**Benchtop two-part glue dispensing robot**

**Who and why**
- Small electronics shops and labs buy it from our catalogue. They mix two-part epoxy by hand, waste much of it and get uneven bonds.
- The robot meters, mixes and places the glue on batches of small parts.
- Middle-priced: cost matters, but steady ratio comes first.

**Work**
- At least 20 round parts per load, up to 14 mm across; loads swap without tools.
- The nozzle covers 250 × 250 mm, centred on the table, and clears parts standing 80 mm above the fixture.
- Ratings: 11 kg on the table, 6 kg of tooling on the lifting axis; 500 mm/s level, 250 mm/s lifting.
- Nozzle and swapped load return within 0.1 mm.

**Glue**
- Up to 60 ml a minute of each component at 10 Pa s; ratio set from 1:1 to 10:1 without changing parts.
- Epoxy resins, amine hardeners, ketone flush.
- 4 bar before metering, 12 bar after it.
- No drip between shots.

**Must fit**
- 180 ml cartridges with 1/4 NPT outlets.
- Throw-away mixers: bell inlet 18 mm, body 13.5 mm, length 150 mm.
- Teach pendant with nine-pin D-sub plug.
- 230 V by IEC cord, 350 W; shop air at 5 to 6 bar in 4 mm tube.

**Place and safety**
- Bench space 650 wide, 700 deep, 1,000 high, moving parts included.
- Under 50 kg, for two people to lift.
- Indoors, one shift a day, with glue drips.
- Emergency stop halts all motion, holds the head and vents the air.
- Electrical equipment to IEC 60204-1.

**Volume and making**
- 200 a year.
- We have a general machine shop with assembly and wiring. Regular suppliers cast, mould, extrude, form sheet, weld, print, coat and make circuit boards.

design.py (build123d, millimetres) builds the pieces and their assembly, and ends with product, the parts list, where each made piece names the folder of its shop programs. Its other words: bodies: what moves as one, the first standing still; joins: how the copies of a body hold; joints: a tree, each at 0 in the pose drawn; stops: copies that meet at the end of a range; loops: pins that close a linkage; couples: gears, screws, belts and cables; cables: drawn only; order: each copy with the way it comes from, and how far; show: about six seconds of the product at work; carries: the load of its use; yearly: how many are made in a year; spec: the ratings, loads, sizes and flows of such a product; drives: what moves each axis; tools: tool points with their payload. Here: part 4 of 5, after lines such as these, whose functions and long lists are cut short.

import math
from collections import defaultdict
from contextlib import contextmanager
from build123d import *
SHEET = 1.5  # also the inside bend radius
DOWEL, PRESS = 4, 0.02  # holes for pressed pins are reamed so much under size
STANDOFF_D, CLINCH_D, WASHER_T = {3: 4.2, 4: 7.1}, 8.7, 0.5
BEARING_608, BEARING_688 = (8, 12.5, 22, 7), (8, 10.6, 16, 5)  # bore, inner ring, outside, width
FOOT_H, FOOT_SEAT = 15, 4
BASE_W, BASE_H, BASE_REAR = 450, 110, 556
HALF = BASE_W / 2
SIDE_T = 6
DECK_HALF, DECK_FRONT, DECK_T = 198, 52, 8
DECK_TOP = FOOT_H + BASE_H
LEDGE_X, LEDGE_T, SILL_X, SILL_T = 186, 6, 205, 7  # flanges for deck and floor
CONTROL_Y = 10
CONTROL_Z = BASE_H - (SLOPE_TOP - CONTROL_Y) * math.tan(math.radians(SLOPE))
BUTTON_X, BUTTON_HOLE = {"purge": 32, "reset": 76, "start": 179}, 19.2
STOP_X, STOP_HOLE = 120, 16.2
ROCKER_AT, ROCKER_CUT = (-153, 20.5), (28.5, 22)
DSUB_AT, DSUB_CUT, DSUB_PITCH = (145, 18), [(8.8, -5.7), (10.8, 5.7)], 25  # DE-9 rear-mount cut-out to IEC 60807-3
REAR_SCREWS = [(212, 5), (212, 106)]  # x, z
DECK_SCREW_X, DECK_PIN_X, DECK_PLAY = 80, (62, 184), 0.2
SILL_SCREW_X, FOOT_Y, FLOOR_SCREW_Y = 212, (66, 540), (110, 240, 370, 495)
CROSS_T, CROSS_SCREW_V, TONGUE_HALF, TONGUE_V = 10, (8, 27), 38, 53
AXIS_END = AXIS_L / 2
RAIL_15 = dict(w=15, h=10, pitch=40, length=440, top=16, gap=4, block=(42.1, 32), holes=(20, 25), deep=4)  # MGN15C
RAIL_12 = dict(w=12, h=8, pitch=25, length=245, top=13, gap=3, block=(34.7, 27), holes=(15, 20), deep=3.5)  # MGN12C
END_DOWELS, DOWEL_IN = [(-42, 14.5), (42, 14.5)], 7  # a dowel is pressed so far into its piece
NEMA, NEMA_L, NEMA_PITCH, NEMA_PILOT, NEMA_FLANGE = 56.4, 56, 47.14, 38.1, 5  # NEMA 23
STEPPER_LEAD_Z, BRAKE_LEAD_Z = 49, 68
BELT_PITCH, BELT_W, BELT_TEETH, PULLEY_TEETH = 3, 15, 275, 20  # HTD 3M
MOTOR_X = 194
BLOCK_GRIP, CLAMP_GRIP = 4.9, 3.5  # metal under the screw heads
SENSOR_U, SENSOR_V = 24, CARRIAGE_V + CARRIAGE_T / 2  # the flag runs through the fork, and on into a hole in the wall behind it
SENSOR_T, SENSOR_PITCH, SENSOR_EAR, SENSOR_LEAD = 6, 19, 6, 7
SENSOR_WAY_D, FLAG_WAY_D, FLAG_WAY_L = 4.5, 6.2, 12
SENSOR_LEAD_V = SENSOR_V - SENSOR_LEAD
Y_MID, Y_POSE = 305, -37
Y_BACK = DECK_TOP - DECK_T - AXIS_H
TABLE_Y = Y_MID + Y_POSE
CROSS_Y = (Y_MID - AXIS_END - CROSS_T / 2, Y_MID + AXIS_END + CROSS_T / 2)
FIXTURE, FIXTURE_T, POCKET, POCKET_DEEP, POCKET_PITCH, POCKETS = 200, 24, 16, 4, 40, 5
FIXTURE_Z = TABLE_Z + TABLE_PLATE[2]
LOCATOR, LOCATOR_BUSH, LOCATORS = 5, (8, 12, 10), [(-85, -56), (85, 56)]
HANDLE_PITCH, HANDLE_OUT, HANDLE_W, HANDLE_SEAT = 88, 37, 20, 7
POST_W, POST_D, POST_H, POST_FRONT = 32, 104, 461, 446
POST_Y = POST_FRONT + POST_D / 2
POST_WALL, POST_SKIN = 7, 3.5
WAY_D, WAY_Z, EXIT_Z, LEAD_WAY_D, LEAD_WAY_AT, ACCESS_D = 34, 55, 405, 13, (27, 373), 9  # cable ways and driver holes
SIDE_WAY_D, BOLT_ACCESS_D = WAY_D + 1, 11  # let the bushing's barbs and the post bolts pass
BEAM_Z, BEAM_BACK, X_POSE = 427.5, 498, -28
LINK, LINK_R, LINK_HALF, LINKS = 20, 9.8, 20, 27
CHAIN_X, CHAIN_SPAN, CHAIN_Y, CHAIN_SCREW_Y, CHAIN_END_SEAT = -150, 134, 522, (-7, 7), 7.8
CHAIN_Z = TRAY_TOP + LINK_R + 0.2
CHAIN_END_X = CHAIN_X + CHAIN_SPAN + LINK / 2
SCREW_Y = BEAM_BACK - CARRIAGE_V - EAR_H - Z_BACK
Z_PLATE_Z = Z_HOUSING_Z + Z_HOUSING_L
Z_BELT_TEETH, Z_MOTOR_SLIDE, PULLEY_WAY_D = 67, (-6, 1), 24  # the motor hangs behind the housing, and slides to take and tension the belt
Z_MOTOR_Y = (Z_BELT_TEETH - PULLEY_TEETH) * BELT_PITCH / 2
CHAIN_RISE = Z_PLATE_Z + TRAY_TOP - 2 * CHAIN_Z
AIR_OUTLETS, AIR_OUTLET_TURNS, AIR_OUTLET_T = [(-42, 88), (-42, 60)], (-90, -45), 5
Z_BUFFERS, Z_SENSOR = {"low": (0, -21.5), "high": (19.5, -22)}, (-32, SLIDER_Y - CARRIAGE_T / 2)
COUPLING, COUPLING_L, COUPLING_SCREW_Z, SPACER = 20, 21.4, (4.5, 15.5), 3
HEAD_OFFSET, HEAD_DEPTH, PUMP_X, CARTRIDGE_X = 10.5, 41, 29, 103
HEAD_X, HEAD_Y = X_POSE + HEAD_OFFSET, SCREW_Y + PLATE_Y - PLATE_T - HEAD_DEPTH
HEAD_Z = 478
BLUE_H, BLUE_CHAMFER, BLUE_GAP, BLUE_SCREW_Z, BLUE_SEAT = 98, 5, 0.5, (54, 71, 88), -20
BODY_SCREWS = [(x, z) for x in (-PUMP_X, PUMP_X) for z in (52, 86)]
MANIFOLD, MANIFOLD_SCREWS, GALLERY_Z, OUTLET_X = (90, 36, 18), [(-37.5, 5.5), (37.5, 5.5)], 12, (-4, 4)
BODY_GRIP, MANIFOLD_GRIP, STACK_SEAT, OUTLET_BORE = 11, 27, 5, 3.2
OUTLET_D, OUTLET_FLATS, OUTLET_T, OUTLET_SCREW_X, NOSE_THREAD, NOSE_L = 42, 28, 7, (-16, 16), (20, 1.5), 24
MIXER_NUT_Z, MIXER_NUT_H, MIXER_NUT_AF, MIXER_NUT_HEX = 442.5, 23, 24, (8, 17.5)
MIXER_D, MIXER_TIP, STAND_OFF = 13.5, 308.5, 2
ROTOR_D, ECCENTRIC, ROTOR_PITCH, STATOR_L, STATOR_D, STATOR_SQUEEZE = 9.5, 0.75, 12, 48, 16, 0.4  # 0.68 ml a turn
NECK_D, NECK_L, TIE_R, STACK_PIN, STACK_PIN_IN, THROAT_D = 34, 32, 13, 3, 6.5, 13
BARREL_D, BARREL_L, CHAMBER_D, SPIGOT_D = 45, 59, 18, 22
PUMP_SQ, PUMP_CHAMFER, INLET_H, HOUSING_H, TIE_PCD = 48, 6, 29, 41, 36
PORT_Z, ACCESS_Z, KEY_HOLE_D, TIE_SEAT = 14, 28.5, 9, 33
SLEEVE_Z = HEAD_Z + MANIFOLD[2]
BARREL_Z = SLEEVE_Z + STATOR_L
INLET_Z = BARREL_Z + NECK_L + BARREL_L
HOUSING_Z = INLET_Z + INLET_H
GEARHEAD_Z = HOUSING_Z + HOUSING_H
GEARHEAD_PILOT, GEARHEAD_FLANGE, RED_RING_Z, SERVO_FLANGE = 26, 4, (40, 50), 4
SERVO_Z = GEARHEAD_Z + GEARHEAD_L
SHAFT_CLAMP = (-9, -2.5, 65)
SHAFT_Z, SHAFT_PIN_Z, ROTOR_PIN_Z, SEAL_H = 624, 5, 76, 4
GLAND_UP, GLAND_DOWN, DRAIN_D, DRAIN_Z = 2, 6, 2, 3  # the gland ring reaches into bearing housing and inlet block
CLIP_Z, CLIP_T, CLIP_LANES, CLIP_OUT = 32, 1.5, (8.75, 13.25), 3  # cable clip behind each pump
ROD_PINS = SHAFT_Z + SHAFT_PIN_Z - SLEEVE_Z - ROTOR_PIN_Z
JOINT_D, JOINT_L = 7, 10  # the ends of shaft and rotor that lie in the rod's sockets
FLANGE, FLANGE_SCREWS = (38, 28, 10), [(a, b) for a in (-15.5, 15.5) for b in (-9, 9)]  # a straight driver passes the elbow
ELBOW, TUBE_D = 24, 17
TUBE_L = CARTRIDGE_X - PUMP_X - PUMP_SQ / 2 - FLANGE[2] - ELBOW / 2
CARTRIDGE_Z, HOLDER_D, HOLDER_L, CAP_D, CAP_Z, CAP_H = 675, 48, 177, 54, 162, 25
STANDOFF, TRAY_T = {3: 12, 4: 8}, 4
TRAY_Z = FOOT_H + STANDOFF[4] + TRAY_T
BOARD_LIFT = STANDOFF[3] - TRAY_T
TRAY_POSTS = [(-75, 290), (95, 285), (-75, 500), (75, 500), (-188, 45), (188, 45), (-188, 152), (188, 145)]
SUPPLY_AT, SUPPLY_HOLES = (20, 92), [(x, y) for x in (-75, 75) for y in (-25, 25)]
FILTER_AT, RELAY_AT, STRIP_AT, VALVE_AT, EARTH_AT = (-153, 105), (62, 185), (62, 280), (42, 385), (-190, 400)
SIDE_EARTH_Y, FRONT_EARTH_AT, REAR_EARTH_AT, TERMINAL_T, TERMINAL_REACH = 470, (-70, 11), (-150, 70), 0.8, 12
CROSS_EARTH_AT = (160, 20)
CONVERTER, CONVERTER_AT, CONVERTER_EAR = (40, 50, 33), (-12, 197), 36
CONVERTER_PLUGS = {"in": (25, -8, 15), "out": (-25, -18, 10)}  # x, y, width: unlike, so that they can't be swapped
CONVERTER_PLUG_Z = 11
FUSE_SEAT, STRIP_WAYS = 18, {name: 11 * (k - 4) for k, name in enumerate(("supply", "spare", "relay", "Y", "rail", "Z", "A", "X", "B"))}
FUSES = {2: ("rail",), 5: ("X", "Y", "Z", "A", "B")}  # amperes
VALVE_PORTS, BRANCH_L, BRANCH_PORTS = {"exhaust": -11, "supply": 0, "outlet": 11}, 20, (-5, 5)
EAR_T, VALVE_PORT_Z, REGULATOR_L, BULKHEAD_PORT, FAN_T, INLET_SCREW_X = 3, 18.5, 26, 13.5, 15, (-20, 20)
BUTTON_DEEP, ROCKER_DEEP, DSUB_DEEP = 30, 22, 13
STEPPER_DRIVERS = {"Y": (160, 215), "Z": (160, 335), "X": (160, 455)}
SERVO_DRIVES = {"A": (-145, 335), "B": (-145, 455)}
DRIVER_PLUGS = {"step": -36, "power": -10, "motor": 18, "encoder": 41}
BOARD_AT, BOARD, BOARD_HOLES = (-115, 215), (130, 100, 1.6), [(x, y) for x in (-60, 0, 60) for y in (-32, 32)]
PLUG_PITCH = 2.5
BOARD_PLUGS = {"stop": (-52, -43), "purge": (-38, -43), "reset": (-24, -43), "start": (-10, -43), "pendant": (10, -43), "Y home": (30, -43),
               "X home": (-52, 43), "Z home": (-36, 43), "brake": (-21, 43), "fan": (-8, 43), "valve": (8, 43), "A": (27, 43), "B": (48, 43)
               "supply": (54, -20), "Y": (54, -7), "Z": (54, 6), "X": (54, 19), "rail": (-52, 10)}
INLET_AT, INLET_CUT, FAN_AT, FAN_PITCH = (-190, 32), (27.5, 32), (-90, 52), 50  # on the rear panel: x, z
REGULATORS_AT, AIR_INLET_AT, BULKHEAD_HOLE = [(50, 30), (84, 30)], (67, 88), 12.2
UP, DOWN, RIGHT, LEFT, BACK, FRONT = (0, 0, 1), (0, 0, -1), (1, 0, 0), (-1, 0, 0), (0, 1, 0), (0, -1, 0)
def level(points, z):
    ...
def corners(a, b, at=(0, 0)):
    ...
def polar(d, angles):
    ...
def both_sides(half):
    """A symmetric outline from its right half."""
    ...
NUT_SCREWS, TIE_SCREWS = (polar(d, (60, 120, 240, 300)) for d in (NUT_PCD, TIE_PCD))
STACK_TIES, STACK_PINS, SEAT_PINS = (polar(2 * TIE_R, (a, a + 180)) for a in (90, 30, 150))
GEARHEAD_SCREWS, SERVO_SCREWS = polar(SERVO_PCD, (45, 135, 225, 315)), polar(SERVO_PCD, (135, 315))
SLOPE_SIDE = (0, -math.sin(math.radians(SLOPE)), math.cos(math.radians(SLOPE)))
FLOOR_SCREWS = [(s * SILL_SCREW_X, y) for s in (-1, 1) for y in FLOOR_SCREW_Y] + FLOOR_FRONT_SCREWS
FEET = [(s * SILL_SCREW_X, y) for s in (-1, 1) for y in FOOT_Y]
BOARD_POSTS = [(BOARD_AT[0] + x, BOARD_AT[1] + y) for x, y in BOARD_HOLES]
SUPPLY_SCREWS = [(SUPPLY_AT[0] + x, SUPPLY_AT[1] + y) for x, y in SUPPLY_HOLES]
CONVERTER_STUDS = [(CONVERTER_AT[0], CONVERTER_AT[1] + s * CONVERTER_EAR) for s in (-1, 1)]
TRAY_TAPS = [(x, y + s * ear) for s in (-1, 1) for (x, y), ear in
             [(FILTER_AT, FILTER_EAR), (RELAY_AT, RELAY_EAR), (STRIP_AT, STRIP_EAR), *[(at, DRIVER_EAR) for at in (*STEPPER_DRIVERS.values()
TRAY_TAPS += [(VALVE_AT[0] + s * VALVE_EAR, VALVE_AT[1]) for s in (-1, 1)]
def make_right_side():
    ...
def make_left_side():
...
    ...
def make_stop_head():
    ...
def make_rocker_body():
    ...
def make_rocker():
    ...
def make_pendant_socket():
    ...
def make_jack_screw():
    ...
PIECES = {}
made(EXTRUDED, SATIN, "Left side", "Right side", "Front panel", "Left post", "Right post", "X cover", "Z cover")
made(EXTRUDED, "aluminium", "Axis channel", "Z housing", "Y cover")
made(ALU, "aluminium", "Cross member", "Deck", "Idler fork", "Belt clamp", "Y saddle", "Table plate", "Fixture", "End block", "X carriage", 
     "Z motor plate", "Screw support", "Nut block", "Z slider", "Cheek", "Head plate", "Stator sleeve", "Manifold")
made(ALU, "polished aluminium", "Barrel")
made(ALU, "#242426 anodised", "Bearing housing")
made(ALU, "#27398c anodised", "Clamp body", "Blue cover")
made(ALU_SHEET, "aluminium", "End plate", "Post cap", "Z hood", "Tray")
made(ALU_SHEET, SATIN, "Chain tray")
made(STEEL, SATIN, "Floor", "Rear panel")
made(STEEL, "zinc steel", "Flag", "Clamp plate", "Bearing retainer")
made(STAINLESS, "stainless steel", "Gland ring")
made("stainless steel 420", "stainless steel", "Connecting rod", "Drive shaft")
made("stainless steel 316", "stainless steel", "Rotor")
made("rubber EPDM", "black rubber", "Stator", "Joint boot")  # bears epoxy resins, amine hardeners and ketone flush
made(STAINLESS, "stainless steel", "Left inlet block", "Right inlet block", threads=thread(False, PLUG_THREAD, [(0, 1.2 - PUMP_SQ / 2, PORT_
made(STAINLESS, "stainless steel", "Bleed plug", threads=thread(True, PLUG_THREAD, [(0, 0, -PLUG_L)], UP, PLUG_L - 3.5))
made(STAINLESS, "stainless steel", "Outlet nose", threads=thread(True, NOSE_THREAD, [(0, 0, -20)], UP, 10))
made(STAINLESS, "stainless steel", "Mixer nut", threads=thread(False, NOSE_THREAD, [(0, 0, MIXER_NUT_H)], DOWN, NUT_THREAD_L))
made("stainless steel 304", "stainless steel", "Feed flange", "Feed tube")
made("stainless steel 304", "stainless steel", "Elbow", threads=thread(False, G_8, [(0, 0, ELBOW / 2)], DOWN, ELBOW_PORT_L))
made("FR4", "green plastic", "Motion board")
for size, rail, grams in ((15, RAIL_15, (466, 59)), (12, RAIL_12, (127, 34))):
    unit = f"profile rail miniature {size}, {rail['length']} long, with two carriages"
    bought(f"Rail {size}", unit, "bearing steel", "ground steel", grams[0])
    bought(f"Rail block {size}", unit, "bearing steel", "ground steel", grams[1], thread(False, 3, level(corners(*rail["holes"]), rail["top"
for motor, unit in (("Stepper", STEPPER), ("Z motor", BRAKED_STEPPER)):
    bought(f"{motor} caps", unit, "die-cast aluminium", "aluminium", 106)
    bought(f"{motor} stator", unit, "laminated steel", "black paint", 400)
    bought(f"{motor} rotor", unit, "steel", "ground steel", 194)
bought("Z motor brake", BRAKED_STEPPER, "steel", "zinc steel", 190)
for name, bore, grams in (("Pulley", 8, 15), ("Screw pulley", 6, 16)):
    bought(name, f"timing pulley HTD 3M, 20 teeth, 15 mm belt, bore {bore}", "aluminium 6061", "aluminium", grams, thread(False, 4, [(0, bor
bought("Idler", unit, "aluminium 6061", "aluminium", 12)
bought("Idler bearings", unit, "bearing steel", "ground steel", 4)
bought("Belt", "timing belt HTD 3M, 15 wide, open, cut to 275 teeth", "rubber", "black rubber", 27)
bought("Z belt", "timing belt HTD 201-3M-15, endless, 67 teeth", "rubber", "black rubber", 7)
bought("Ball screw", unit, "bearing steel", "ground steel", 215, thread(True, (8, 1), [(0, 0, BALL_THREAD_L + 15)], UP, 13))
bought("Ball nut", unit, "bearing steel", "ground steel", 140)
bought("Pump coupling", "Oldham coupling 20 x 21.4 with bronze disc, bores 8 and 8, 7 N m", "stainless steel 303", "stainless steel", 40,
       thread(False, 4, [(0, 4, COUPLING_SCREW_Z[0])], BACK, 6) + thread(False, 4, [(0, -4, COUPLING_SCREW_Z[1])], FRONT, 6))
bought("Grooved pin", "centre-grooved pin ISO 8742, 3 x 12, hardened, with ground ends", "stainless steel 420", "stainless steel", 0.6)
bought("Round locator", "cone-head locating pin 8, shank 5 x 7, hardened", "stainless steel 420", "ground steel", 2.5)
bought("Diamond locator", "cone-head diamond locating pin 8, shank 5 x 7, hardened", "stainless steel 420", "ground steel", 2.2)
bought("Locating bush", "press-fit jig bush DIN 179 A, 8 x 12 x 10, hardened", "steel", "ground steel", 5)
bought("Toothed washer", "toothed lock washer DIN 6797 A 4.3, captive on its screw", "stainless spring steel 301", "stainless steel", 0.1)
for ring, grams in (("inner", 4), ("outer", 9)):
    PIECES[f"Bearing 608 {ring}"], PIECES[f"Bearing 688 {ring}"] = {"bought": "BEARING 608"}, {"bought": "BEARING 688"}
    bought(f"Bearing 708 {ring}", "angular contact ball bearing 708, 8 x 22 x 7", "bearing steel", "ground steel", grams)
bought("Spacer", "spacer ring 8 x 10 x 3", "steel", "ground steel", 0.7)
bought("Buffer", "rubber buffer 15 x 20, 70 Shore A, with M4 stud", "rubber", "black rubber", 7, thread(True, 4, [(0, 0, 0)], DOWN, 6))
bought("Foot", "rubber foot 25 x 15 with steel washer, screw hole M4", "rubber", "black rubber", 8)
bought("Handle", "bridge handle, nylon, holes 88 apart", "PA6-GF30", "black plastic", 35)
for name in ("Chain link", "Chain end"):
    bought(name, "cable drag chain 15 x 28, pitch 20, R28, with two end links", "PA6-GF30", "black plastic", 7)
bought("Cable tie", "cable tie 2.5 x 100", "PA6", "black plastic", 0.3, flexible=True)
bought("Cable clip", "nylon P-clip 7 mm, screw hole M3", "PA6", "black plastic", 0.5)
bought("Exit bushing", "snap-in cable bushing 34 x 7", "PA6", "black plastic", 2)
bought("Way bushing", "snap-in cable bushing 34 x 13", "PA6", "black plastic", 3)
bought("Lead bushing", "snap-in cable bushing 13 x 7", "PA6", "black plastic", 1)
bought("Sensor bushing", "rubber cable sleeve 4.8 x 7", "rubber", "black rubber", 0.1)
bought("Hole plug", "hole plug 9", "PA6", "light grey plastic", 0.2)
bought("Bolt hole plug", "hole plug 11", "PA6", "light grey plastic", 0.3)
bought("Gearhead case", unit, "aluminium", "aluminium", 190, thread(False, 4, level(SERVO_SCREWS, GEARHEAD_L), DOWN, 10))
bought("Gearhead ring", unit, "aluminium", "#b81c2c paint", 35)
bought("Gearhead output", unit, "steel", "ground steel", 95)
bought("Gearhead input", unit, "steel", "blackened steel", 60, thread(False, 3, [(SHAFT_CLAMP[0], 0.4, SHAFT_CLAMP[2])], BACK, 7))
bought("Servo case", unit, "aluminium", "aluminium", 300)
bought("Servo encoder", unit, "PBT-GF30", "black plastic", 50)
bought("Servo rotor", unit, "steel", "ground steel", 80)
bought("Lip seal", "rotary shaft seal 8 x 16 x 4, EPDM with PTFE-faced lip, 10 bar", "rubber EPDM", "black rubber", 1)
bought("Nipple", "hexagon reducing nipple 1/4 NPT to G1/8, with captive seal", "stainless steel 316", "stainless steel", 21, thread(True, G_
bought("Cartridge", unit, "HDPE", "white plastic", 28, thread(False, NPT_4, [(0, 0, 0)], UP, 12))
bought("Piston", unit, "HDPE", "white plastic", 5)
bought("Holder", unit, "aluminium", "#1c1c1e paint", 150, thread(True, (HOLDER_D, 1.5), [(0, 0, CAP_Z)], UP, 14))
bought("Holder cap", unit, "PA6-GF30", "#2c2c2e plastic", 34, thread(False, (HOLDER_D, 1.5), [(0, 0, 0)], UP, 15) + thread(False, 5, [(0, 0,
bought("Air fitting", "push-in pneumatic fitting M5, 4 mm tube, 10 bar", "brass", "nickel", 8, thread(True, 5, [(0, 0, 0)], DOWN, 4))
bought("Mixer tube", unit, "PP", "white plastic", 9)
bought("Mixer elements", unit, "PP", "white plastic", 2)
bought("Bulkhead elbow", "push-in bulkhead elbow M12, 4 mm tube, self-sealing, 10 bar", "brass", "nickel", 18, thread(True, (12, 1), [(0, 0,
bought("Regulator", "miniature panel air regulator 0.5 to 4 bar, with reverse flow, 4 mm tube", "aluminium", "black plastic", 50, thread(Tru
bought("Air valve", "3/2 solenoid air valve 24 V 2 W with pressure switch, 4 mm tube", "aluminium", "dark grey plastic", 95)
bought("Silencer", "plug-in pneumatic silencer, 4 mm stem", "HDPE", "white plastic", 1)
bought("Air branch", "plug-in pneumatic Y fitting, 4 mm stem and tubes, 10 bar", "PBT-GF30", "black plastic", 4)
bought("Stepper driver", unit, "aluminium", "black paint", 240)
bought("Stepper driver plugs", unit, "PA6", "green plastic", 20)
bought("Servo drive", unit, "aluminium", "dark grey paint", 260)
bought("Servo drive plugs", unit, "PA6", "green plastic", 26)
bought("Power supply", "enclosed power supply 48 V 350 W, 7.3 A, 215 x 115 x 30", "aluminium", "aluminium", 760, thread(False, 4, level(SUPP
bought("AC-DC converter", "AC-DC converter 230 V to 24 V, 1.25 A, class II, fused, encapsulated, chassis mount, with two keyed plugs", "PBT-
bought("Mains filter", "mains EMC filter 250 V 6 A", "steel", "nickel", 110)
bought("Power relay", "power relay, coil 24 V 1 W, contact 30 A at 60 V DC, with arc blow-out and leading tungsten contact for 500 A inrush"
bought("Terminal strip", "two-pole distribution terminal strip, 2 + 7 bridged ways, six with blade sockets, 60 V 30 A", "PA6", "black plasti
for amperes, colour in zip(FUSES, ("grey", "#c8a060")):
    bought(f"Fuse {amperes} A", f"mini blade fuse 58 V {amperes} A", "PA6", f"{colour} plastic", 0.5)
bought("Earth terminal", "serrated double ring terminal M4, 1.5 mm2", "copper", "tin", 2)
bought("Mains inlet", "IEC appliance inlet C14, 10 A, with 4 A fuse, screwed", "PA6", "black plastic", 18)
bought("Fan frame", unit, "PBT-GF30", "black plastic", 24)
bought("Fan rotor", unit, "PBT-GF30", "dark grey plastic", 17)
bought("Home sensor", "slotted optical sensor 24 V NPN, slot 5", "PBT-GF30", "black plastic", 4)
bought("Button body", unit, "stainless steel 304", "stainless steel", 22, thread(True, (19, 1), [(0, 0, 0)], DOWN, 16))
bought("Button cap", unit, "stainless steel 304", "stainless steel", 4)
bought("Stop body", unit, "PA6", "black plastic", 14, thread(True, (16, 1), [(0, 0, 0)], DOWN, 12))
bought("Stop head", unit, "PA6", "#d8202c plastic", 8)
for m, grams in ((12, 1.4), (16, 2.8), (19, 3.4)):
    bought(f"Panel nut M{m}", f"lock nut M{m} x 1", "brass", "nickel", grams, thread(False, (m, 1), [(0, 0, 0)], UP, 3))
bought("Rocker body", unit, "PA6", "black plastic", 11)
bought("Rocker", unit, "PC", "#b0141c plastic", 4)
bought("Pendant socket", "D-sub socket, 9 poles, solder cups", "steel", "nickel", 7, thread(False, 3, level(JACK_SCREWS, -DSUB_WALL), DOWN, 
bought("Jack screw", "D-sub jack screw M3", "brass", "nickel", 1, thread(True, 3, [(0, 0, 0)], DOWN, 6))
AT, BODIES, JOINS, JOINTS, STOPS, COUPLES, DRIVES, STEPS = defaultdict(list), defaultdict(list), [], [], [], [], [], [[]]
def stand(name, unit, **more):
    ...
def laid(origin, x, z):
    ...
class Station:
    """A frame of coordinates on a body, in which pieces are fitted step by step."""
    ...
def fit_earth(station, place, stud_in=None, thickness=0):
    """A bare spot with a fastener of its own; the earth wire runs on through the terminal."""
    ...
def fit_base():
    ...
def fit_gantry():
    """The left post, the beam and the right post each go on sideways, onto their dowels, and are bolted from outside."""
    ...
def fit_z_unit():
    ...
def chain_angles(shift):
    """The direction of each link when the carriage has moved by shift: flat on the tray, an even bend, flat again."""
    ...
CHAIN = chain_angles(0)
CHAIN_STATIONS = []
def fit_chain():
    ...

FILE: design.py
def fit_pump(pump, name, hand):
    """Bearing housing to stator sleeve. The stator leads the rotor's axis round against its turning, on the rod's two pin joints."""
    shaft = pump.at(body=name)
    pump.put("Bearing housing", (0, 0, HOUSING_Z))
    collar = SHAFT_Z + SHAFT_COLLAR_Z
    with pump.group(f"{name} shaft", DOWN):
        drive = shaft.put("Drive shaft", (0, 0, SHAFT_Z))
        for k in (0, 1):
            inner, _ = pump.bearing(688, collar + k * BEARING_688[3], UP, name)  # the outer rings are shut in between shoulder and gland ring
            JOINS.append([inner, drive, "press"])
    shaft.put("Spacer", (0, 0, collar + 2 * BEARING_688[3]))
    coupling = collar + 2 * BEARING_688[3] + SPACER
    with pump.group(f"{name} coupling"):
        shaft.put("Pump coupling", (0, 0, coupling))
        shaft.screws("Set", 4, 6, FRONT, [(0, -9.5, coupling + COUPLING_SCREW_Z[1])])
    shaft.screws("Set", 4, 6, BACK, [(0, 9.5, coupling + COUPLING_SCREW_Z[0])], 30)
    pump.put("Gland ring", (0, 0, HOUSING_Z - GLAND_DOWN), DOWN)
    with pump.group(f"{name} inlet", DOWN):
        inlet = pump.put(f"{hand} inlet block", (0, 0, INLET_Z))
        pump.put("Lip seal", (0, 0, HOUSING_Z - GLAND_DOWN - SEAL_H), join=(inlet, "press"))
        pump.o_rings(CHAMBER_D, 2, DOWN, [(0, 0, INLET_Z + 2.8)])
    rod = pump.at(Location((ECCENTRIC, 0, SLEEVE_Z + ROTOR_PIN_Z), (0, -math.degrees(ECCENTRIC / ROD_PINS), 0)), f"{name} rod")
    rotor = pump.at((ECCENTRIC, 0, SLEEVE_Z), f"{name} rotor")
    with pump.group(rotor.body, DOWN):
        link = rod.put("Connecting rod")
        worm = rotor.put("Rotor", side=DOWN)
        rotor.each("Grooved pin", FRONT, [(0, ROD_PIN_L / 2, ROTOR_PIN_Z)], join=(worm, "press"))
    shaft.each("Grooved pin", FRONT, [(0, ROD_PIN_L / 2, SHAFT_Z + SHAFT_PIN_Z)], join=(drive, "press"))
    for place in (laid((0, 0, ROD_PINS), RIGHT, DOWN), (0, 0, 0)):  # the boots are stretched and drawn up over the rotor
        JOINS.append([*rod.step([rod.copy("Joint boot", place)], in_place="threaded"), link, "press"])
    pump.put("Barrel", (0, 0, BARREL_Z), DOWN, 160)
    pump.screws("Cap", 4, 70, UP, level(TIE_SCREWS, HOUSING_Z + TIE_SEAT), 85)
    with pump.group(f"{name} stator", DOWN):
        sleeve = pump.put("Stator sleeve", (0, 0, SLEEVE_Z))
        pump.put("Stator", (0, 0, SLEEVE_Z), join=(sleeve, "overmould"))
        pump.pins(STACK_PIN, 10, UP, level(STACK_PINS, BARREL_Z - STACK_PIN_IN), sleeve)
        pump.pins(STACK_PIN, 10, DOWN, level(SEAT_PINS, SLEEVE_Z + STACK_PIN_IN), sleeve)
    pump.joint(name, "hinge", name, (0, 0, collar))
    play, swing = (ROD_SOCKET[0] - JOINT_D) / 2, round(math.degrees(2 * ECCENTRIC / ROD_PINS), 2)
    shaft.joint(rod.body, "turn-slide", rod.body, (0, 0, SHAFT_Z + SHAFT_PIN_Z), BACK, range={"slide": [-play, play], "turn": [0, swing]})
    rod.joint(rotor.body, "turn-slide", rotor.body, axis=BACK, range={"slide": [-play, play], "turn": [-swing, 0]})


def fit_pump_drive(pump, name, s):
    motor = f"{name} motor"
    gear = pump.at((0, 0, GEARHEAD_Z))
    *_, carrier, sun = gear.step([gear.copy("Gearhead case"), gear.copy("Gearhead ring"), gear.copy("Gearhead output", body=name), gear.copy("Gearhead input", body=motor)])
    for pair, out in ((GEARHEAD_SCREWS[:2], 40), (GEARHEAD_SCREWS[2:], -40)):
        gear.screws("Cap", 3, 10, UP, level(pair, GEARHEAD_FLANGE), 12, (0, out, 0))
    servo = pump.at(Location((0, 0, SERVO_Z), (0, 0, 90 - 90 * s)))
    case, _, rotor = servo.step([servo.copy("Servo case"), servo.copy("Servo encoder"), servo.copy("Servo rotor", body=motor)])
    servo.screws("Cap", 4, 12, UP, level(SERVO_SCREWS, SERVO_FLANGE), 85)
    gear.at(body=motor).screws("Cap", 3, 8, FRONT, [SHAFT_CLAMP], 40)
    JOINS.append([sun, rotor, "clamp"])
    clip = pump.at(laid((0, PUMP_SQ / 2, HOUSING_Z + CLIP_Z), (s, 0, 0), BACK))
    clip.put("Cable clip", travel=20)
    clip.screws("Pan", 3, 6, UP, [(0, 0, CLIP_T)])
    servo.joint(motor, "hinge", motor)
    COUPLES.append({"follows": motor, "drive": name, "ratio": 10, "between": [sun, carrier], "unit": True})
    DRIVES.append({"joint": name, "by": [case, rotor], "rated": 2.9, "peak": 5, "speed": 720})  # 0.32 N m x 10 at 90%; the peak is the gearhead's limit


def fit_feed(pump, name, s):
    port, half = INLET_Z + PORT_Z, PUMP_SQ / 2
    pump.o_rings(8, 1.5, FRONT, [(0, 0.6 - half, port)])
    pump.put("Bleed plug", laid((0, -half, port), RIGHT, FRONT) * Rotation(0, 0, -55 if s < 0 else -18), FRONT)
    arm = pump.at(Location((s * half, 0, port), (0, 0, 90 - 90 * s)))
    flange = arm.at(laid((0, 0, 0), BACK, RIGHT))
    with arm.group(f"{name} feed", RIGHT):
        with arm.group(f"{name} feed arm"):  # vacuum brazed in a jig that sets the elbow's port upright
            foot = flange.put("Feed flange")
            tube = flange.put("Feed tube", (0, 0, FLANGE[2]), join=(foot, "braze"))
            arm.put("Elbow", (FLANGE[2] + TUBE_L + ELBOW / 2, 0, 0), RIGHT, join=(tube, "braze"))
        flange.o_rings(11, 1.5, DOWN, [(0, 0, 0.6)])
    flange.screws("Cap", 3, 16, UP, level(FLANGE_SCREWS, FLANGE[2]), 75)
    tank = head.at((s * CARTRIDGE_X, 0, CARTRIDGE_Z))
    tank.put("Nipple")
    with tank.group(f"{name} cartridge"):
        tank.put("Holder")
        tank.put("Cartridge", travel=200)
        tank.put("Piston", (0, 0, 140))
        tank.put("Holder cap", (0, 0, CAP_Z))
    tank.put("Air fitting", (0, 0, CAP_Z + CAP_H))

def fit_head():
    low = head.at((0, 0, HEAD_Z))
    pumps = [(head.at((s * PUMP_X, 0, 0)), name, s) for name, s in (("pump A", -1), ("pump B", 1))]
    low.put("Clamp body", side=FRONT)
    low.screws("Cap", 5, 20, FRONT, [(x, HEAD_DEPTH - BODY_GRIP, z) for x, z in BODY_SCREWS], 60)
    with low.group("metering unit", FRONT):
        low.put("Manifold")
        for pump, name, s in pumps:
            low.screws("Set", 5, 5, (s, 0, 0), [(s * MANIFOLD[0] / 2, 0, GALLERY_Z)])  # closes the gallery, with thread sealant
            with pump.group(name):
                fit_pump(pump, name, "Left" if s < 0 else "Right")
            pump.screws("Cap", 4, 70, DOWN, level(STACK_TIES, HEAD_Z + STACK_SEAT))
        low.o_rings(3.5, 1.5, DOWN, [(x, 0, 0.6) for x in OUTLET_X])
        low.put("Outlet nose", side=DOWN)
        low.screws("Cap", 3, 8, DOWN, [(x, 0, -CLAMP_GRIP) for x in OUTLET_SCREW_X])
    low.screws("Cap", 4, 35, FRONT, [(x, MANIFOLD[1] / 2 - MANIFOLD_GRIP, z) for x, z in MANIFOLD_SCREWS])
    low.put("Blue cover", side=FRONT)
    low.screws("Cap", 5, 30, FRONT, [(0, BLUE_SEAT, z) for z in BLUE_SCREW_Z], 50)
    PIECES["Cap screw M5x30"]["finish"] = "blackened steel"
    for pump, name, s in pumps:
        fit_pump_drive(pump, name, s)
        fit_feed(pump, name, s)
    head.step([head.copy(piece, (0, 0, MIXER_TIP)) for piece in ("Mixer tube", "Mixer elements")], DOWN, 20)
    head.put("Mixer nut", (0, 0, MIXER_NUT_Z), DOWN, 160)


def fit_electrics():
    tray = world.at((0, 0, TRAY_Z))
    with world.group("floor", DOWN, 70):
        floor = base.put("Floor")
        base.each(stand("Standoff M4", f"STANDOFF M4x{STANDOFF[4]}"), UP, level(TRAY_POSTS, 0), join=(floor, "press"))
        with world.group("tray"):
            sheet = tray.put("Tray", (0, 0, -TRAY_T))
            tray.each(stand("Standoff M3", f"STANDOFF M3x{STANDOFF[3]}"), UP, level(BOARD_POSTS, -TRAY_T), join=(sheet, "press"))
            fit_earth(tray, (*EARTH_AT, 0), sheet, TRAY_T)
            tray.each(stand("Converter stud", "STUD M4x15"), UP, level(CONVERTER_STUDS, -TRAY_T), join=(sheet, "press"))
            tray.put("AC-DC converter", (*CONVERTER_AT, 0))
            tray.lock_nuts(4, UP, level(CONVERTER_STUDS, EAR_T))
            tray.put("Power supply", (*SUPPLY_AT, 0))
            tray.screws("Pan", 4, 8, DOWN, level(SUPPLY_SCREWS, -TRAY_T))
            for piece, at in (("Mains filter", FILTER_AT), ("Power relay", RELAY_AT), ("Terminal strip", STRIP_AT), ("Air valve", VALVE_AT)):
                tray.put(piece, (*at, 0))
            for amperes, ways in FUSES.items():
                tray.each(f"Fuse {amperes} A", UP, [(STRIP_AT[0], STRIP_AT[1] + STRIP_WAYS[way], FUSE_SEAT) for way in ways], join=("Terminal strip-1", "press"))
            for piece, way in (("Silencer", "exhaust"), ("Air branch", "outlet")):
                tray.put(piece, laid((VALVE_AT[0] + VALVE_PORTS[way], VALVE_AT[1] + 20, VALVE_PORT_Z), UP, BACK), BACK, 30, join=("Air valve-1", "press"))
            for piece, places, turn in (("Stepper driver", STEPPER_DRIVERS, 0), ("Servo drive", SERVO_DRIVES, 180)):
                for at in places.values():
                    tray.step([tray.copy(part, Location((*at, 0), (0, 0, turn))) for part in (piece, f"{piece} plugs")])
            tray.screws("Pan", 3, 8, UP, level(TRAY_TAPS, EAR_T), 45)
            tray.put("Motion board", (*BOARD_AT, BOARD_LIFT))
            tray.screws("Pan", 3, 6, UP, level(BOARD_POSTS, BOARD_LIFT + BOARD[2]))
        tray.screws("Pan", 4, 10, UP, level(TRAY_POSTS, 0))
    base.screws("Pan", 4, 8, DOWN, level(FLOOR_SCREWS, 0))
    base.step([base.copy("Foot", at) for at in level(FEET, 0)], DOWN)
    base.screws("Cap", 4, 12, DOWN, level(FEET, -FOOT_SEAT), 30)
    rear = base.at(laid((0, BASE_REAR + SHEET, 0), RIGHT, FRONT))
    with rear.group("rear panel", DOWN):
        fit_earth(rear, (*REAR_EARTH_AT, SHEET), rear.put("Rear panel"), SHEET)
        rear.put("Mains inlet", laid((*INLET_AT, 0), LEFT, DOWN), DOWN)
        rear.screws("Sunk", 3, 10, DOWN, [(INLET_AT[0] + x, INLET_AT[1], -3) for x in INLET_SCREW_X])
        rear.lock_nuts(3, UP, [(INLET_AT[0] + x, INLET_AT[1], SHEET) for x in INLET_SCREW_X])
        rear.step([rear.copy("Fan frame", (*FAN_AT, SHEET)), rear.copy("Fan rotor", (*FAN_AT, SHEET), "fan")])
        rear.each(stand("Fan screw", "TAPPING 4.8x13"), DOWN, level(corners(FAN_PITCH, FAN_PITCH, FAN_AT), 0))
        rear.step([rear.copy("Regulator", laid((*at, SHEET), RIGHT, DOWN)) for at in REGULATORS_AT])
        rear.each("Panel nut M12", DOWN, level(REGULATORS_AT, 0), 30)
        rear.put("Bulkhead elbow", laid((*AIR_INLET_AT, 0), BACK, DOWN), DOWN)
        rear.each("Panel nut M12", UP, level([AIR_INLET_AT], SHEET))
    rear.screws("Pan", 3, 8, DOWN, level(both_sides(REAR_SCREWS), 0))
    rear.joint("fan", "hinge", "fan", (*FAN_AT, SHEET + FAN_T / 2))


def fit_deck():
    """The base is wired from above, standing on its feet. The two lids close it last; the left one is the right one turned over."""
    for s in (-1, 1):
        lid = world.at(laid((0, 0, DECK_TOP - DECK_T / 2), (s, 0, 0), (0, 0, s)))
        with lid.group("left lid" if s < 0 else "right lid", BACK, BASE_REAR):
            lid.pins(DOWEL, 12, FRONT, [(x, DECK_FRONT + DOWEL_IN, 0) for x in DECK_PIN_X], lid.put("Deck"))
    heads = both_sides([(DECK_SCREW_X, CROSS_Y[1])])
    world.each("Toothed washer", UP, level(heads, DECK_TOP))
    world.screws("Pan", 4, 16, UP, level(heads, DECK_TOP + WASHER_T))


def fit_fixture():
    with table.group("fixture", UP, 25):
        fixture = table.put("Fixture", (0, 0, FIXTURE_Z), join=("Table plate-1", "rests"))  # on a round and a diamond pin; it lifts off by its handles
        for at in LOCATORS:
            table.put("Locating bush", (*at, FIXTURE_Z), DOWN, 20, join=(fixture, "press"))
        for s in (-1, 1):
            handle = table.at(laid((s * FIXTURE / 2, 0, FIXTURE_Z + FIXTURE_T / 2), BACK, (s, 0, 0)))
            handle.put("Handle")
            handle.screws("Cap", 5, 16, UP, [(k * HANDLE_PITCH / 2, 0, HANDLE_SEAT) for k in (-1, 1)], 50)


world = Station("frame")
base = world.at((0, 0, FOOT_H))
table = world.at((0, TABLE_Y, 0), "table")
y_module = world.at(laid((0, Y_MID, Y_BACK), BACK, UP))
x_module = world.at(laid((0, BEAM_BACK, BEAM_Z), RIGHT, FRONT))
z_unit = world.at((X_POSE, SCREW_Y, 0), "carriage")
slide = z_unit.at(body="head")
head = world.at((HEAD_X, HEAD_Y, 0), "head")
air_outlets = [z_unit.at(Location((*at, Z_PLATE_Z + AIR_OUTLET_T), (0, 0, turn))) for at, turn in zip(AIR_OUTLETS, AIR_OUTLET_TURNS)]
for fit in (fit_base, fit_gantry, fit_electrics, fit_z_unit, fit_chain, fit_head, fit_deck, fit_fixture):
    fit()


# ================================================================ cables and tubes
def run(body, d, points):
    """Way points along straight runs, with bends of over three diameters' radius at the corners."""
    p = [Vector(*q) for q in points]
    ways = [(b - a).normalized() for a, b in zip(p, p[1:])]
    stops = [(p[0], ways[0])]
    for corner, a, b in zip(p[1:], ways, ways[1:]):
        back = max(3.3 * d * math.tan(math.radians(a.get_angle(b)) / 2), d)
        stops += [(corner - a * back, a), (corner + b * back, b)]
    return [[body, [round(v, 2) for v in at], [round(v, 4) for v in way]] for at, way in [*stops, (p[-1], ways[-1])]]


def cable(d, colour, points, onward=()):
    return {"d": d, "finish": f"{colour} plastic", "through": [*run("frame", d, points), *onward]}


def twin(points, apart):
    """A red wire, and a black return beside it."""
    shifts = [(PLUG_PITCH, 0, 0), *[(PLUG_PITCH, 0, 2)] * (len(points) - 3), (*apart[:2], 2), apart]
    return [cable(1.6, "red", points), cable(1.6, "black", [Vector(p) + Vector(s) for p, s in zip(points, shifts)])]


def header(name, lane, pins=0):
    """Up from a plug of the motion board, so many pins off its middle, to a lane over the electrics."""
    x, y = (sum(v) for v in zip(BOARD_AT, BOARD_PLUGS[name], (pins * PLUG_PITCH, 0)))
    return [(x, y, TRAY_Z + BOARD_LIFT + BOARD[2]), (x, y, lane)]


def port(axis, plug, out):
    """Out of a driver's plug toward the middle of the base."""
    (x, y), s = ({**STEPPER_DRIVERS, **SERVO_DRIVES}[axis], 1 if axis in STEPPER_DRIVERS else -1)
    return [(x - s * reach, y + s * DRIVER_PLUGS[plug], TRAY_Z + 12) for reach in (48, 48 + out)]


def terminal(way, out):
    """Sideways out of one way of the terminal strip."""
    return [(STRIP_AT[0] + x, STRIP_AT[1] + STRIP_WAYS[way], TRAY_Z + 15.5) for x in (math.copysign(15, out), out)]


def converter_plug(name, out):
    """Sideways out of a plug of the converter."""
    (x, y), (side, along, _) = CONVERTER_AT, CONVERTER_PLUGS[name]
    return [(x + side + math.copysign(reach, side), y + along, TRAY_Z + CONVERTER_PLUG_Z) for reach in (0, out)]


def riser(a, b):
    """From the base into the left post and up it; a and b place the cable in the bundle."""
    x = b - HALF - (POST_W + POST_WALL - POST_SKIN) / 2
    return [(x, POST_Y + a, FOOT_H + WAY_Z + b), (x, POST_Y + a, 150), (x, CHAIN_Y + a, 330), (x, CHAIN_Y + a, FOOT_H + EXIT_Z - b)]


def chained(d, colour, start, lane, turn_x, on_carriage, on_head=()):
    """From the base up the left post, through the drag chain and on over the carriage."""
    a, b = lane
    x, y = CHAIN_X - 20 + b, CHAIN_Y + a
    onward = [[link.body, link.point(LINK / 2, a, -b), link.way(RIGHT)] for link in CHAIN_STATIONS[1:-1]]
    onward += run("carriage", d, [(CHAIN_END_X, y, CHAIN_Z + CHAIN_RISE + b), (turn_x, y, CHAIN_Z + CHAIN_RISE + b), *on_carriage])
    onward += run("head", d, on_head) if on_head else []
    lead_in = [*start[:-1], (start[-1], POST_Y + a, FOOT_H + WAY_Z + b)]
    return cable(d, colour, [*lead_in, *riser(a, b), (x, y, FOOT_H + EXIT_Z - b), (x, y, CHAIN_Z - b), (CHAIN_X + LINK / 2, y, CHAIN_Z - b)], onward)


def clipped(s, lane):
    """Up through the clip behind the left or the right pump."""
    return [head.point(s * (PUMP_X + CLIP_LANES[lane]), PUMP_SQ / 2 + CLIP_OUT, HOUSING_Z + CLIP_Z + z) for z in (-21, 12)]


def behind_slope(x, lane):
    """From the back of a button down to a lane."""
    at = lambda deep: tuple(Vector(x, CONTROL_Y, FOOT_H + CONTROL_Z) - Vector(SLOPE_SIDE) * deep)
    return [at(BUTTON_DEEP), at((FOOT_H + CONTROL_Z - lane) / SLOPE_SIDE[2])]

def harness():
    supply_x, supply_z, rocker_z = SUPPLY_AT[0] - 105, TRAY_Z + 13, FOOT_H + ROCKER_AT[1]
    inlet_y, air_y, air_z, valve_y = BASE_REAR + SHEET - 24, BASE_REAR - REGULATOR_L, TRAY_Z + VALVE_PORT_Z, VALVE_AT[1] + 20
    outlet = MOTOR_X - NEMA / 2 - 4
    relay_x = RELAY_AT[0]
    z_lead, brake_lead = (z_unit.point(-NEMA / 2 - 4, Z_MOTOR_Y, Z_PLATE_Z - z) for z in (STEPPER_LEAD_Z, BRAKE_LEAD_Z))
    x_home, y_home = (m.point(-AXIS_END, SENSOR_U, SENSOR_LEAD_V) for m in (x_module, y_module))
    z_home = z_unit.point(Z_SENSOR[0], Z_SENSOR[1] + SENSOR_LEAD, Z_PLATE_Z)
    way_y, way_z, low_z = POST_Y + LEAD_WAY_AT[0], FOOT_H + LEAD_WAY_AT[1], FOOT_H + WAY_Z
    mains = [
        cable(5, "grey", [(-196, inlet_y, 44), (-196, 100, 44), (-185, 65, 40), (-160, 45, rocker_z), (-160, ROCKER_DEEP, rocker_z)]),
        cable(5, "grey", [(-146, ROCKER_DEEP, rocker_z), (-146, FILTER_AT[1] - 26, rocker_z)]),
        cable(5, "grey", [(FILTER_AT[0] + 22.5, 105, supply_z), (-108, 105, supply_z), (-108, 68, supply_z), (supply_x, 68, supply_z)]),
        cable(5, "grey", [(FILTER_AT[0] + 22.5, 110, 35), (-113, 110, 35), (-113, 153, 35), (31, 153, 35), *converter_plug("in", 18)[::-1]])]
    (rear_x, rear_z), (tray_x, tray_y), (front_x, front_y), lug = REAR_EARTH_AT, EARTH_AT, FRONT_EARTH_AT, TERMINAL_REACH
    sill_x, sill_z, rear_y, tray_z = -SILL_SCREW_X, FOOT_H + SHEET + SILL_T + 2, BASE_REAR - 2, TRAY_Z + 2
    cross_x, cross_y, cross_z = CROSS_EARTH_AT[0], CROSS_Y[1] - CROSS_T / 2 - 2, Y_BACK + CROSS_EARTH_AT[1]
    earth = [cable(3, "green", way) for way in (
        [(INLET_AT[0], inlet_y, 54), (INLET_AT[0], 520, 54), (rear_x, 520, 54), (rear_x, rear_y, 54), (rear_x, rear_y, FOOT_H + rear_z - lug)],
        [(rear_x, rear_y, FOOT_H + rear_z + lug), (rear_x, rear_y, 108), (sill_x, 546, 108), (sill_x, 546, sill_z), (sill_x, SIDE_EARTH_Y + lug, sill_z)],
        [(sill_x, SIDE_EARTH_Y - lug, sill_z), (sill_x, 452, sill_z), (-208, 441, 31), (tray_x, 422, tray_z), (tray_x, tray_y + lug, tray_z)],
        [(tray_x, tray_y - lug, tray_z), (tray_x, 375, tray_z), (-188, 335, 52), (-188, 60, 52), (-115, 55, supply_z), (supply_x, 55, supply_z)],
        [(supply_x, 52, supply_z), (-104, 52, supply_z), (-104, front_y, sill_z), (front_x - lug, front_y, sill_z)],
        [(front_x + lug, front_y, sill_z), (-sill_x, front_y, sill_z), (-sill_x, SIDE_EARTH_Y - lug, sill_z)],
        [(-sill_x, SIDE_EARTH_Y + lug, sill_z), (-sill_x, 495, sill_z), (206, cross_y, sill_z), (206, cross_y, cross_z), (cross_x + lug, cross_y, cross_z)])]
    output = converter_plug("out", 11)
    power = [
        cable(5, "red", [(supply_x, 120, supply_z), (-108, 120, supply_z), (-108, 157, 45), (17, 157, 45), *terminal("supply", -45)[::-1]]),
        cable(4, "red", [*terminal("supply", 31), (relay_x + 31, 193, 50), (relay_x + 17, 193, 50)]),
        cable(4, "red", [*terminal("relay", -34), (relay_x - 34, 193, 56), (relay_x - 17, 193, 56)]),
        cable(4, "red", [*terminal("Y", 36), *port("Y", "power", 14)[::-1]]),
        cable(4, "red", [*terminal("Z", 36), *port("Z", "power", 14)[::-1]]),
        cable(4, "red", [*terminal("X", 29), *port("X", "power", 21)[::-1]]),
        cable(5, "red", [*terminal("A", -102), *port("A", "power", 22)[::-1]]),
        cable(5, "red", [*terminal("B", -107), *port("B", "power", 52)[::-1]]),
        cable(3, "red", [*output, (*output[1][:2], 60), *header("supply", 60)[::-1]]),
        cable(3, "red", [*terminal("rail", -70), (-43, 275, 52), (-60, 240, 52), *header("rail", 52)[::-1]])]
    signals = [
        *[cable(3, "grey", [*behind_slope(x, lane), *header(name, lane)[::-1]]) for (name, x), lane in zip({**BUTTON_X, "stop": STOP_X}.items(), (67, 64, 61, 67))],
        cable(3.5, "grey", [(DSUB_AT[0], DSUB_DEEP, FOOT_H + DSUB_AT[1]), (DSUB_AT[0], 40, FOOT_H + DSUB_AT[1]), (DSUB_AT[0], 120, 62), *header("pendant", 62)[::-1]]),
        *twin([*header("relay", 70, -0.5), (*RELAY_AT, 70), (*RELAY_AT, TRAY_Z + 32)], (2.5, 0, 0)),
        cable(3.5, "grey", [*header("Y", 63), (25, 179, 63), (92, 179, 63), *port("Y", "step", 20)[::-1]]),
        cable(3.5, "grey", [*header("Z", 63), (0, 340, 63), (88, 340, 63), *port("Z", "step", 24)[::-1]]),
        cable(3.5, "grey", [*header("X", 58), (15, 419, 58), *port("X", "step", 27)[::-1]]),
        cable(3.5, "grey", [*header("A", 58), (-82, 340, 58), *port("A", "step", 15)[::-1]]),
        cable(3.5, "grey", [*header("B", 54), (-54, 440, 54), *port("B", "step", 43)[::-1]]),
        *twin([*header("valve", 68, -1.5), (VALVE_AT[0], VALVE_AT[1] - 26, 68), (VALVE_AT[0], VALVE_AT[1] - 26, TRAY_Z + 24)], (-1.3, 2.1, 0)),
        cable(2.5, "grey", [*header("valve", 73, 1), (VALVE_AT[0] + 6, VALVE_AT[1] - 26, 73), (VALVE_AT[0] + 6, VALVE_AT[1] - 26, TRAY_Z + 24)]),  # pressure switch
        *twin([*header("fan", 63, -0.5), (FAN_AT[0] - 45, 548, 63), (FAN_AT[0] - 30, 548, 63)], (0, 3, 2)),
        cable(2.5, "black", [y_home, (y_home[0], 60.5, y_home[2]), (y_home[0], 60.5, 70), *header("Y home", 70)[::-1]]),
        cable(2.5, "black", [*header("X home", low_z - 3), (-167, POST_Y + 10, low_z - 3), *riser(10, -3)[:2], (-246, x_home[1], 380), (-246, *x_home[1:]), x_home])]
    motors = [
        cable(5, "black", [*port("Y", "motor", 10), (85, 225, 62), (20, 225, 62), (0, 365, 54), (0, 432, Y_BACK - STEPPER_LEAD_Z), y_module.point(outlet, 0, -STEPPER_LEAD_Z)]),
        cable(5, "black", [*port("X", "motor", 19), (93, POST_Y, low_z), (243, POST_Y, low_z), (243, POST_Y, 150), (246, way_y, 330), (246, way_y, way_z), (205, way_y, way_z),
                           (140, BEAM_BACK + STEPPER_LEAD_Z, way_z), (140, BEAM_BACK + STEPPER_LEAD_Z, BEAM_Z), x_module.point(outlet, 0, -STEPPER_LEAD_Z)])]
    moving = [
        chained(5, "black", [*port("Z", "motor", 17), (95, 400, 66), (-60, 435, 66), -100], (-10.5, 2.6), -80, [(-80, *z_lead[1:]), z_lead]),
        chained(3, "black", [*header("brake", low_z - 3), -136], (0.5, -3), -76, [(-76, 522.5, 520), (-76, *brake_lead[1:]), brake_lead]),
        chained(2.5, "black", [*header("Z home", low_z - 3), -151], (5, -3), -85, [(-85, 527, 575), (-85, 440, 575), (*z_home[:2], 578), z_home])]
    # each servo cable arches from the carriage to the head, which gives it the slack for Z
    for d, start, a, x, on_head in (
            (4.5, [*port("A", "motor", 21), (-76, 380, 70), -76], -5, -52, [(-37, 358, 730), (-37, 358, 672), *clipped(-1, 1), (-69, 336, 727), (-73, 315.5, 765), (-72, 315.5, 807)]),
            (4, [*port("A", "encoder", 28), (-69, 380, 70), -69], 0, -57, [(-32, 358, 730), (-32, 358, 676), *clipped(-1, 0), (-64, 337, 750), (-84, 310, 800), (-84, 310, 828), (-77, 310, 840)]),
            (4.5, [*port("B", "motor", 35), -62], 5, -62, [(-50, 352, 730), (-50, 352, 660), *clipped(1, 0), (36, 333, 732), (38, 304.5, 770), (37, 304.5, 807)]),
            (4, [*port("B", "encoder", 41), -56], 10, -67, [(-56, 358, 730), (-56, 358, 650), *clipped(1, 1), (38, 333, 725), (50, 312, 770), (52, 310, 822), (42, 310, 840)])):
        moving.append(chained(d, "black", start, (a, 2.6), x, [(x, CHAIN_Y + a, 620)], on_head))
    air = [cable(4, "black", [(AIR_INLET_AT[0], BASE_REAR + SHEET - BULKHEAD_PORT, FOOT_H + AIR_INLET_AT[1] - 5), (AIR_INLET_AT[0], BASE_REAR + SHEET - BULKHEAD_PORT, 64),
                             (AIR_INLET_AT[0], 505, 64), (VALVE_AT[0], 440, air_z), (VALVE_AT[0], valve_y, air_z)])]
    for (x, _), lift, a, elbow, reach in zip(REGULATORS_AT, BRANCH_PORTS, (-10, -5), air_outlets, (12, 16)):
        branch_x, (bend, mouth) = VALVE_AT[0] + VALVE_PORTS["outlet"], (elbow.point(-out, 0, -BULKHEAD_PORT) for out in (reach, 5))
        air.append(cable(4, "black", [(branch_x, valve_y + BRANCH_L, air_z + lift), (branch_x, 445, air_z + lift), (x - 6, 500, air_z), (x - 6, air_y, air_z)]))
        air.append(chained(4, "black", [(x + 6, air_y, air_z), (x + 6, 505, air_z), (x + 6, 460 + a, 62), (-50, 460 + a, 62), -85], (a, -3), bend[0],
                           [mouth] if bend[0] == mouth[0] else [bend, mouth]))
    return mains + earth + power + signals + motors + moving + air


def dispensing():
    """A 2:1 shot into each pocket of the fixture's diagonal, with a suck-back; the chain rolls on as X moves."""
    steps, here = [], (0, 0)

    def travel(to):
        count = math.ceil(abs(to[0] - here[0]) / 2.5)
        for n in range(1, count + 1):
            x, y = (a + (b - a) * n / count for a, b in zip(here, to))
            turn = [a - b for a, b in zip(chain_angles(x), CHAIN)]
            links = {f"link {k}": round(turn[k] - turn[k - 1], 4) for k in range(1, LINKS - 1)}
            steps.append({"move": {"X": round(x, 4), "Y": round(y, 3), **links}, "seconds": 0.015, "steady": True})
        return to

    def meter(start, end):
        """Pump B turns half as far as pump A. Seen from its shaft, a rotor's axis circles backward twice in a turn."""
        way = 10 if end > start else -10
        for angle in range(start + way, end + way, way):
            move = {}
            for name, turn in (("pump A", angle), ("pump B", angle / 2)):
                (x, y), = polar(2 * ECCENTRIC, [-2 * turn])
                swing, shift = round(math.degrees((ECCENTRIC - x) / ROD_PINS), 3), round(y / 2, 3)
                move.update({name: turn, f"{name} rod.turn": swing, f"{name} rotor.turn": -swing, f"{name} rod.slide": shift, f"{name} rotor.slide": shift})
            steps.append({"move": move, "seconds": 0.02, "steady": True})

    down = FIXTURE_Z + FIXTURE_T - POCKET_DEEP + STAND_OFF - MIXER_TIP
    for k in range(POCKETS):
        pocket = (k - (POCKETS - 1) / 2) * POCKET_PITCH
        here = travel((pocket - HEAD_X, HEAD_Y - TABLE_Y - pocket))
        steps.append({"move": {"Z": down}, "seconds": 0.2 if k else 0.9})
        meter(180 * k, 180 * k + 200)
        meter(180 * k + 200, 180 * k + 180)
        steps.append({"move": {"Z": down + 20}, "seconds": 0.2})
    steps.append({"move": {"Z": 0}, "seconds": 0.7})
    travel((0, 0))
    return steps


def copies(piece, part):
    return [place * part for place in AT[piece]]


if __name__ == "__main__":
    assembly = Compound(children=[
        *copies("Axis channel", make_axis_channel()),  # Axis channel
        *copies("Rail 15", make_rail(RAIL_15)),  # Rail 15
        *copies("Cap screw M3x12", make_cap_screw(3, 12)),  # Cap screw M3x12
        *copies("Stepper caps", make_stepper_caps()),  # Stepper caps
        *copies("Stepper stator", make_stepper_stator()),  # Stepper stator
        *copies("Stepper rotor", make_stepper_rotor()),  # Stepper rotor
        *copies("Pulley", make_pulley(8)),  # Pulley
        *copies("Set screw M4x5", make_set_screw(4, 5)),  # Set screw M4x5
        *copies("Cap screw M4x12", make_cap_screw(4, 12)),  # Cap screw M4x12
        *copies("Idler fork", make_idler_fork()),  # Idler fork
        *copies("Idler", make_idler()),  # Idler
        *copies("Idler bearings", make_idler_core()),  # Idler bearings
        *copies("Pin 5x28", make_pin(5, 28)),  # Pin 5x28
        *copies("Cap screw M4x10", make_cap_screw(4, 10)),  # Cap screw M4x10
        *copies("Belt", make_belt(BELT_TEETH)),  # Belt
        *copies("Belt clamp", make_belt_clamp()),  # Belt clamp
        *copies("Clamp plate", make_clamp_plate()),  # Clamp plate
        *copies("Pan screw M3x10", make_pan_screw(3, 10)),  # Pan screw M3x10
        *copies("Rail block 15", make_rail_block(RAIL_15)),  # Rail block 15
        *copies("Cross member", make_cross_member()),  # Cross member
        *copies("Buffer", make_buffer()),  # Buffer
        *copies("Sensor bushing", make_ring(3, SENSOR_WAY_D + 0.3, POST_WALL)),  # Sensor bushing
        *copies("Home sensor", make_home_sensor()),  # Home sensor
        *copies("Cap screw M3x8", make_cap_screw(3, 8)),  # Cap screw M3x8
        *copies("Cap screw M5x20", make_cap_screw(5, 20)),  # Cap screw M5x20
        *copies("Cap screw M4x25", make_cap_screw(4, 25)),  # Cap screw M4x25
        *copies("Left side", make_left_side()),  # Left side
        *copies("Sunk screw M5x16", make_sunk_screw(5, 16)),  # Sunk screw M5x16
        *copies("Right side", make_right_side()),  # Right side
        *copies("Earth terminal", make_ring_terminal()),  # Earth terminal
        *copies("Cap screw M4x6", make_cap_screw(4, 6)),  # Cap screw M4x6
        *copies("Front panel", make_front_panel()),  # Front panel
        *copies("Button body", make_button_body()),  # Button body
        *copies("Button cap", make_button_cap()),  # Button cap
        *copies("Panel nut M19", make_nut(19, 22, 3)),  # Panel nut M19
        *copies("Stop body", make_stop_body()),  # Stop body
        *copies("Stop head", make_stop_head()),  # Stop head
        *copies("Panel nut M16", make_nut(16, 19, 3)),  # Panel nut M16
        *copies("Rocker body", make_rocker_body()),  # Rocker body
        *copies("Rocker", make_rocker()),  # Rocker
        *copies("Pendant socket", make_pendant_socket()),  # Pendant socket
        *copies("Jack screw", make_jack_screw()),  # Jack screw
        *copies("Sunk screw M3x12", make_sunk_screw(3, 12)),  # Sunk screw M3x12
        *copies("Deck", make_deck()),  # Deck
        *copies("Toothed washer", make_toothed_washer()),  # Toothed washer
        *copies("Pan screw M4x16", make_pan_screw(4, 16)),  # Pan screw M4x16
        *copies("Y saddle", make_y_saddle()),  # Y saddle
        *copies("Flag", make_flag()),  # Flag
        *copies("Pan screw M3x5", make_pan_screw(3, 5)),  # Pan screw M3x5
        *copies("End block", make_end_block()),  # End block
        *copies("Cap screw M4x16", make_cap_screw(4, 16)),  # Cap screw M4x16
        *copies("Y cover", make_y_cover()),  # Y cover
        *copies("End plate", make_end_plate()),  # End plate
        *copies("Pan screw M3x8", make_pan_screw(3, 8)),  # Pan screw M3x8
        *copies("Pan screw M4x10", make_pan_screw(4, 10)),  # Pan screw M4x10
        *copies("Table plate", make_table_plate()),  # Table plate
        *copies("Round locator", make_locating_pin()),  # Round locator
        *copies("Diamond locator", make_locating_pin(relieved=True)),  # Diamond locator
        *copies("Locating bush", make_locating_bush()),  # Locating bush
        *copies("Left post", make_left_post()),  # Left post
        *copies("Exit bushing", make_bushing(WAY_D, 30, POST_WALL)),  # Exit bushing
        *copies("Right post", make_right_post()),  # Right post
        *copies("Lead bushing", make_bushing(LEAD_WAY_D, 9, POST_WALL)),  # Lead bushing
        *copies("Cap screw M5x16", make_cap_screw(5, 16)),  # Cap screw M5x16
        *copies("Cap screw M6x20", make_cap_screw(6, 20)),  # Cap screw M6x20
        *copies("Clinch nut M6", make_clinch_nut()),  # Clinch nut M6
        *copies("Pin 4x12", make_pin(4, 12)),  # Pin 4x12
        *copies("Way bushing", make_bushing(WAY_D, 30, SIDE_T + POST_WALL)),  # Way bushing
        *copies("Hole plug", make_hole_plug(ACCESS_D)),  # Hole plug
        *copies("Bolt hole plug", make_hole_plug(BOLT_ACCESS_D)),  # Bolt hole plug
        *copies("Post cap", make_post_cap()),  # Post cap
        *copies("X carriage", make_x_carriage()),  # X carriage
        *copies("X cover", make_x_cover()),  # X cover
        *copies("Sunk screw M3x14", make_sunk_screw(3, 14)),  # Sunk screw M3x14
        *copies("Z housing", make_z_housing()),  # Z housing
        *copies("Rail 12", make_rail(RAIL_12)),  # Rail 12
        *copies("Cap screw M3x10", make_cap_screw(3, 10)),  # Cap screw M3x10
        *copies("Ball screw", make_ball_screw()),  # Ball screw
        *copies("Ball nut", make_ball_nut()),  # Ball nut
        *copies("Nut block", make_nut_block()),  # Nut block
        *copies("Screw support", make_screw_support()),  # Screw support
        *copies("Bearing 708 inner", make_inner_ring(*BEARING_608)),  # Bearing 708 inner
        *copies("Bearing 708 outer", make_outer_ring(*BEARING_608)),  # Bearing 708 outer
        *copies("Bearing retainer", make_bearing_retainer()),  # Bearing retainer
        *copies("Spacer", make_ring(8.05, 10, SPACER)),  # Spacer
        *copies("Lock nut M8", make_lock_nut(8)),  # Lock nut M8
        *copies("Screw pulley", make_pulley(6)),  # Screw pulley
        *copies("Z belt", make_belt(Z_BELT_TEETH)),  # Z belt
        *copies("Pan screw M4x20", make_pan_screw(4, 20)),  # Pan screw M4x20
        *copies("Set screw M4x6", make_set_screw(4, 6)),  # Set screw M4x6
        *copies("Bearing 608 inner", make_inner_ring(*BEARING_608)),  # Bearing 608 inner
        *copies("Bearing 608 outer", make_outer_ring(*BEARING_608)),  # Bearing 608 outer
        *copies("Cap screw M4x40", make_cap_screw(4, 40)),  # Cap screw M4x40
        *copies("Rail block 12", make_rail_block(RAIL_12)),  # Rail block 12
        *copies("Z end cap", make_z_end_cap()),  # Z end cap
        *copies("Z motor plate", make_z_motor_plate()),  # Z motor plate
        *copies("Z motor caps", make_stepper_caps()),  # Z motor caps
        *copies("Z motor stator", make_stepper_stator()),  # Z motor stator
        *copies("Z motor brake", make_motor_brake()),  # Z motor brake
        *copies("Z motor rotor", make_stepper_rotor()),  # Z motor rotor
        *copies("Z slider", make_z_slider()),  # Z slider
        *copies("Cheek", make_cheek()),  # Cheek
        *copies("Z cover", make_z_cover()),  # Z cover
        *copies("Head plate", make_head_plate()),  # Head plate
        *copies("Z hood", make_z_hood()),  # Z hood
        *copies("Pan screw M3x6", make_pan_screw(3, 6)),  # Pan screw M3x6
        *copies("Bulkhead elbow", make_bulkhead_elbow()),  # Bulkhead elbow
        *copies("Panel nut M12", make_nut(12, 14, 3)),  # Panel nut M12
        *copies("Chain tray", make_chain_tray()),  # Chain tray
        *copies("Chain end", make_chain_end()),  # Chain end
        *copies("Sunk screw M3x6", make_sunk_screw(3, 6)),  # Sunk screw M3x6
        *copies("Cable tie", make_cable_tie()),  # Cable tie
        *copies("Chain link", make_chain_link()),  # Chain link
        *copies("Clamp body", make_clamp_body()),  # Clamp body
        *copies("Manifold", make_manifold()),  # Manifold
        *copies("Set screw M5x5", make_set_screw(5, 5)),  # Set screw M5x5
        *copies("Bearing housing", make_bearing_housing()),  # Bearing housing
        *copies("Drive shaft", make_drive_shaft()),  # Drive shaft
        *copies("Bearing 688 inner", make_inner_ring(*BEARING_688)),  # Bearing 688 inner
        *copies("Bearing 688 outer", make_outer_ring(*BEARING_688)),  # Bearing 688 outer
        *copies("Pump coupling", make_coupling()),  # Pump coupling
        *copies("Gland ring", make_gland_ring()),  # Gland ring
        *copies("Left inlet block", make_left_inlet_block()),  # Left inlet block
        *copies("Lip seal", make_lip_seal()),  # Lip seal
        *copies("Seal ring 18x2", make_o_ring(CHAMBER_D, 2)),  # Seal ring 18x2
        *copies("Connecting rod", make_connecting_rod()),  # Connecting rod
        *copies("Rotor", make_rotor()),  # Rotor
        *copies("Grooved pin", make_pin(ROD_PIN, ROD_PIN_L)),  # Grooved pin
        *copies("Joint boot", make_joint_boot()),  # Joint boot
        *copies("Barrel", make_barrel()),  # Barrel
        *copies("Cap screw M4x70", make_cap_screw(4, 70)),  # Cap screw M4x70
        *copies("Stator sleeve", make_stator_sleeve()),  # Stator sleeve
        *copies("Stator", make_stator()),  # Stator
        *copies("Pin 3x10", make_pin(3, 10)),  # Pin 3x10
        *copies("Right inlet block", make_right_inlet_block()),  # Right inlet block
        *copies("Seal ring 3.5x1.5", make_o_ring(3.5, 1.5)),  # Seal ring 3.5x1.5
        *copies("Outlet nose", make_outlet_nose()),  # Outlet nose
        *copies("Cap screw M4x35", make_cap_screw(4, 35)),  # Cap screw M4x35
        *copies("Blue cover", make_blue_cover()),  # Blue cover
        *copies("Cap screw M5x30", make_cap_screw(5, 30)),  # Cap screw M5x30
        *copies("Gearhead case", make_gearhead_case()),  # Gearhead case
        *copies("Gearhead ring", make_gearhead_ring()),  # Gearhead ring
        *copies("Gearhead output", make_gearhead_output()),  # Gearhead output
        *copies("Gearhead input", make_gearhead_input()),  # Gearhead input
        *copies("Servo case", make_servo_case()),  # Servo case
        *copies("Servo encoder", make_servo_encoder()),  # Servo encoder
        *copies("Servo rotor", make_servo_rotor()),  # Servo rotor
        *copies("Cable clip", make_cable_clip()),  # Cable clip
        *copies("Seal ring 8x1.5", make_o_ring(8, 1.5)),  # Seal ring 8x1.5
        *copies("Bleed plug", make_bleed_plug()),  # Bleed plug
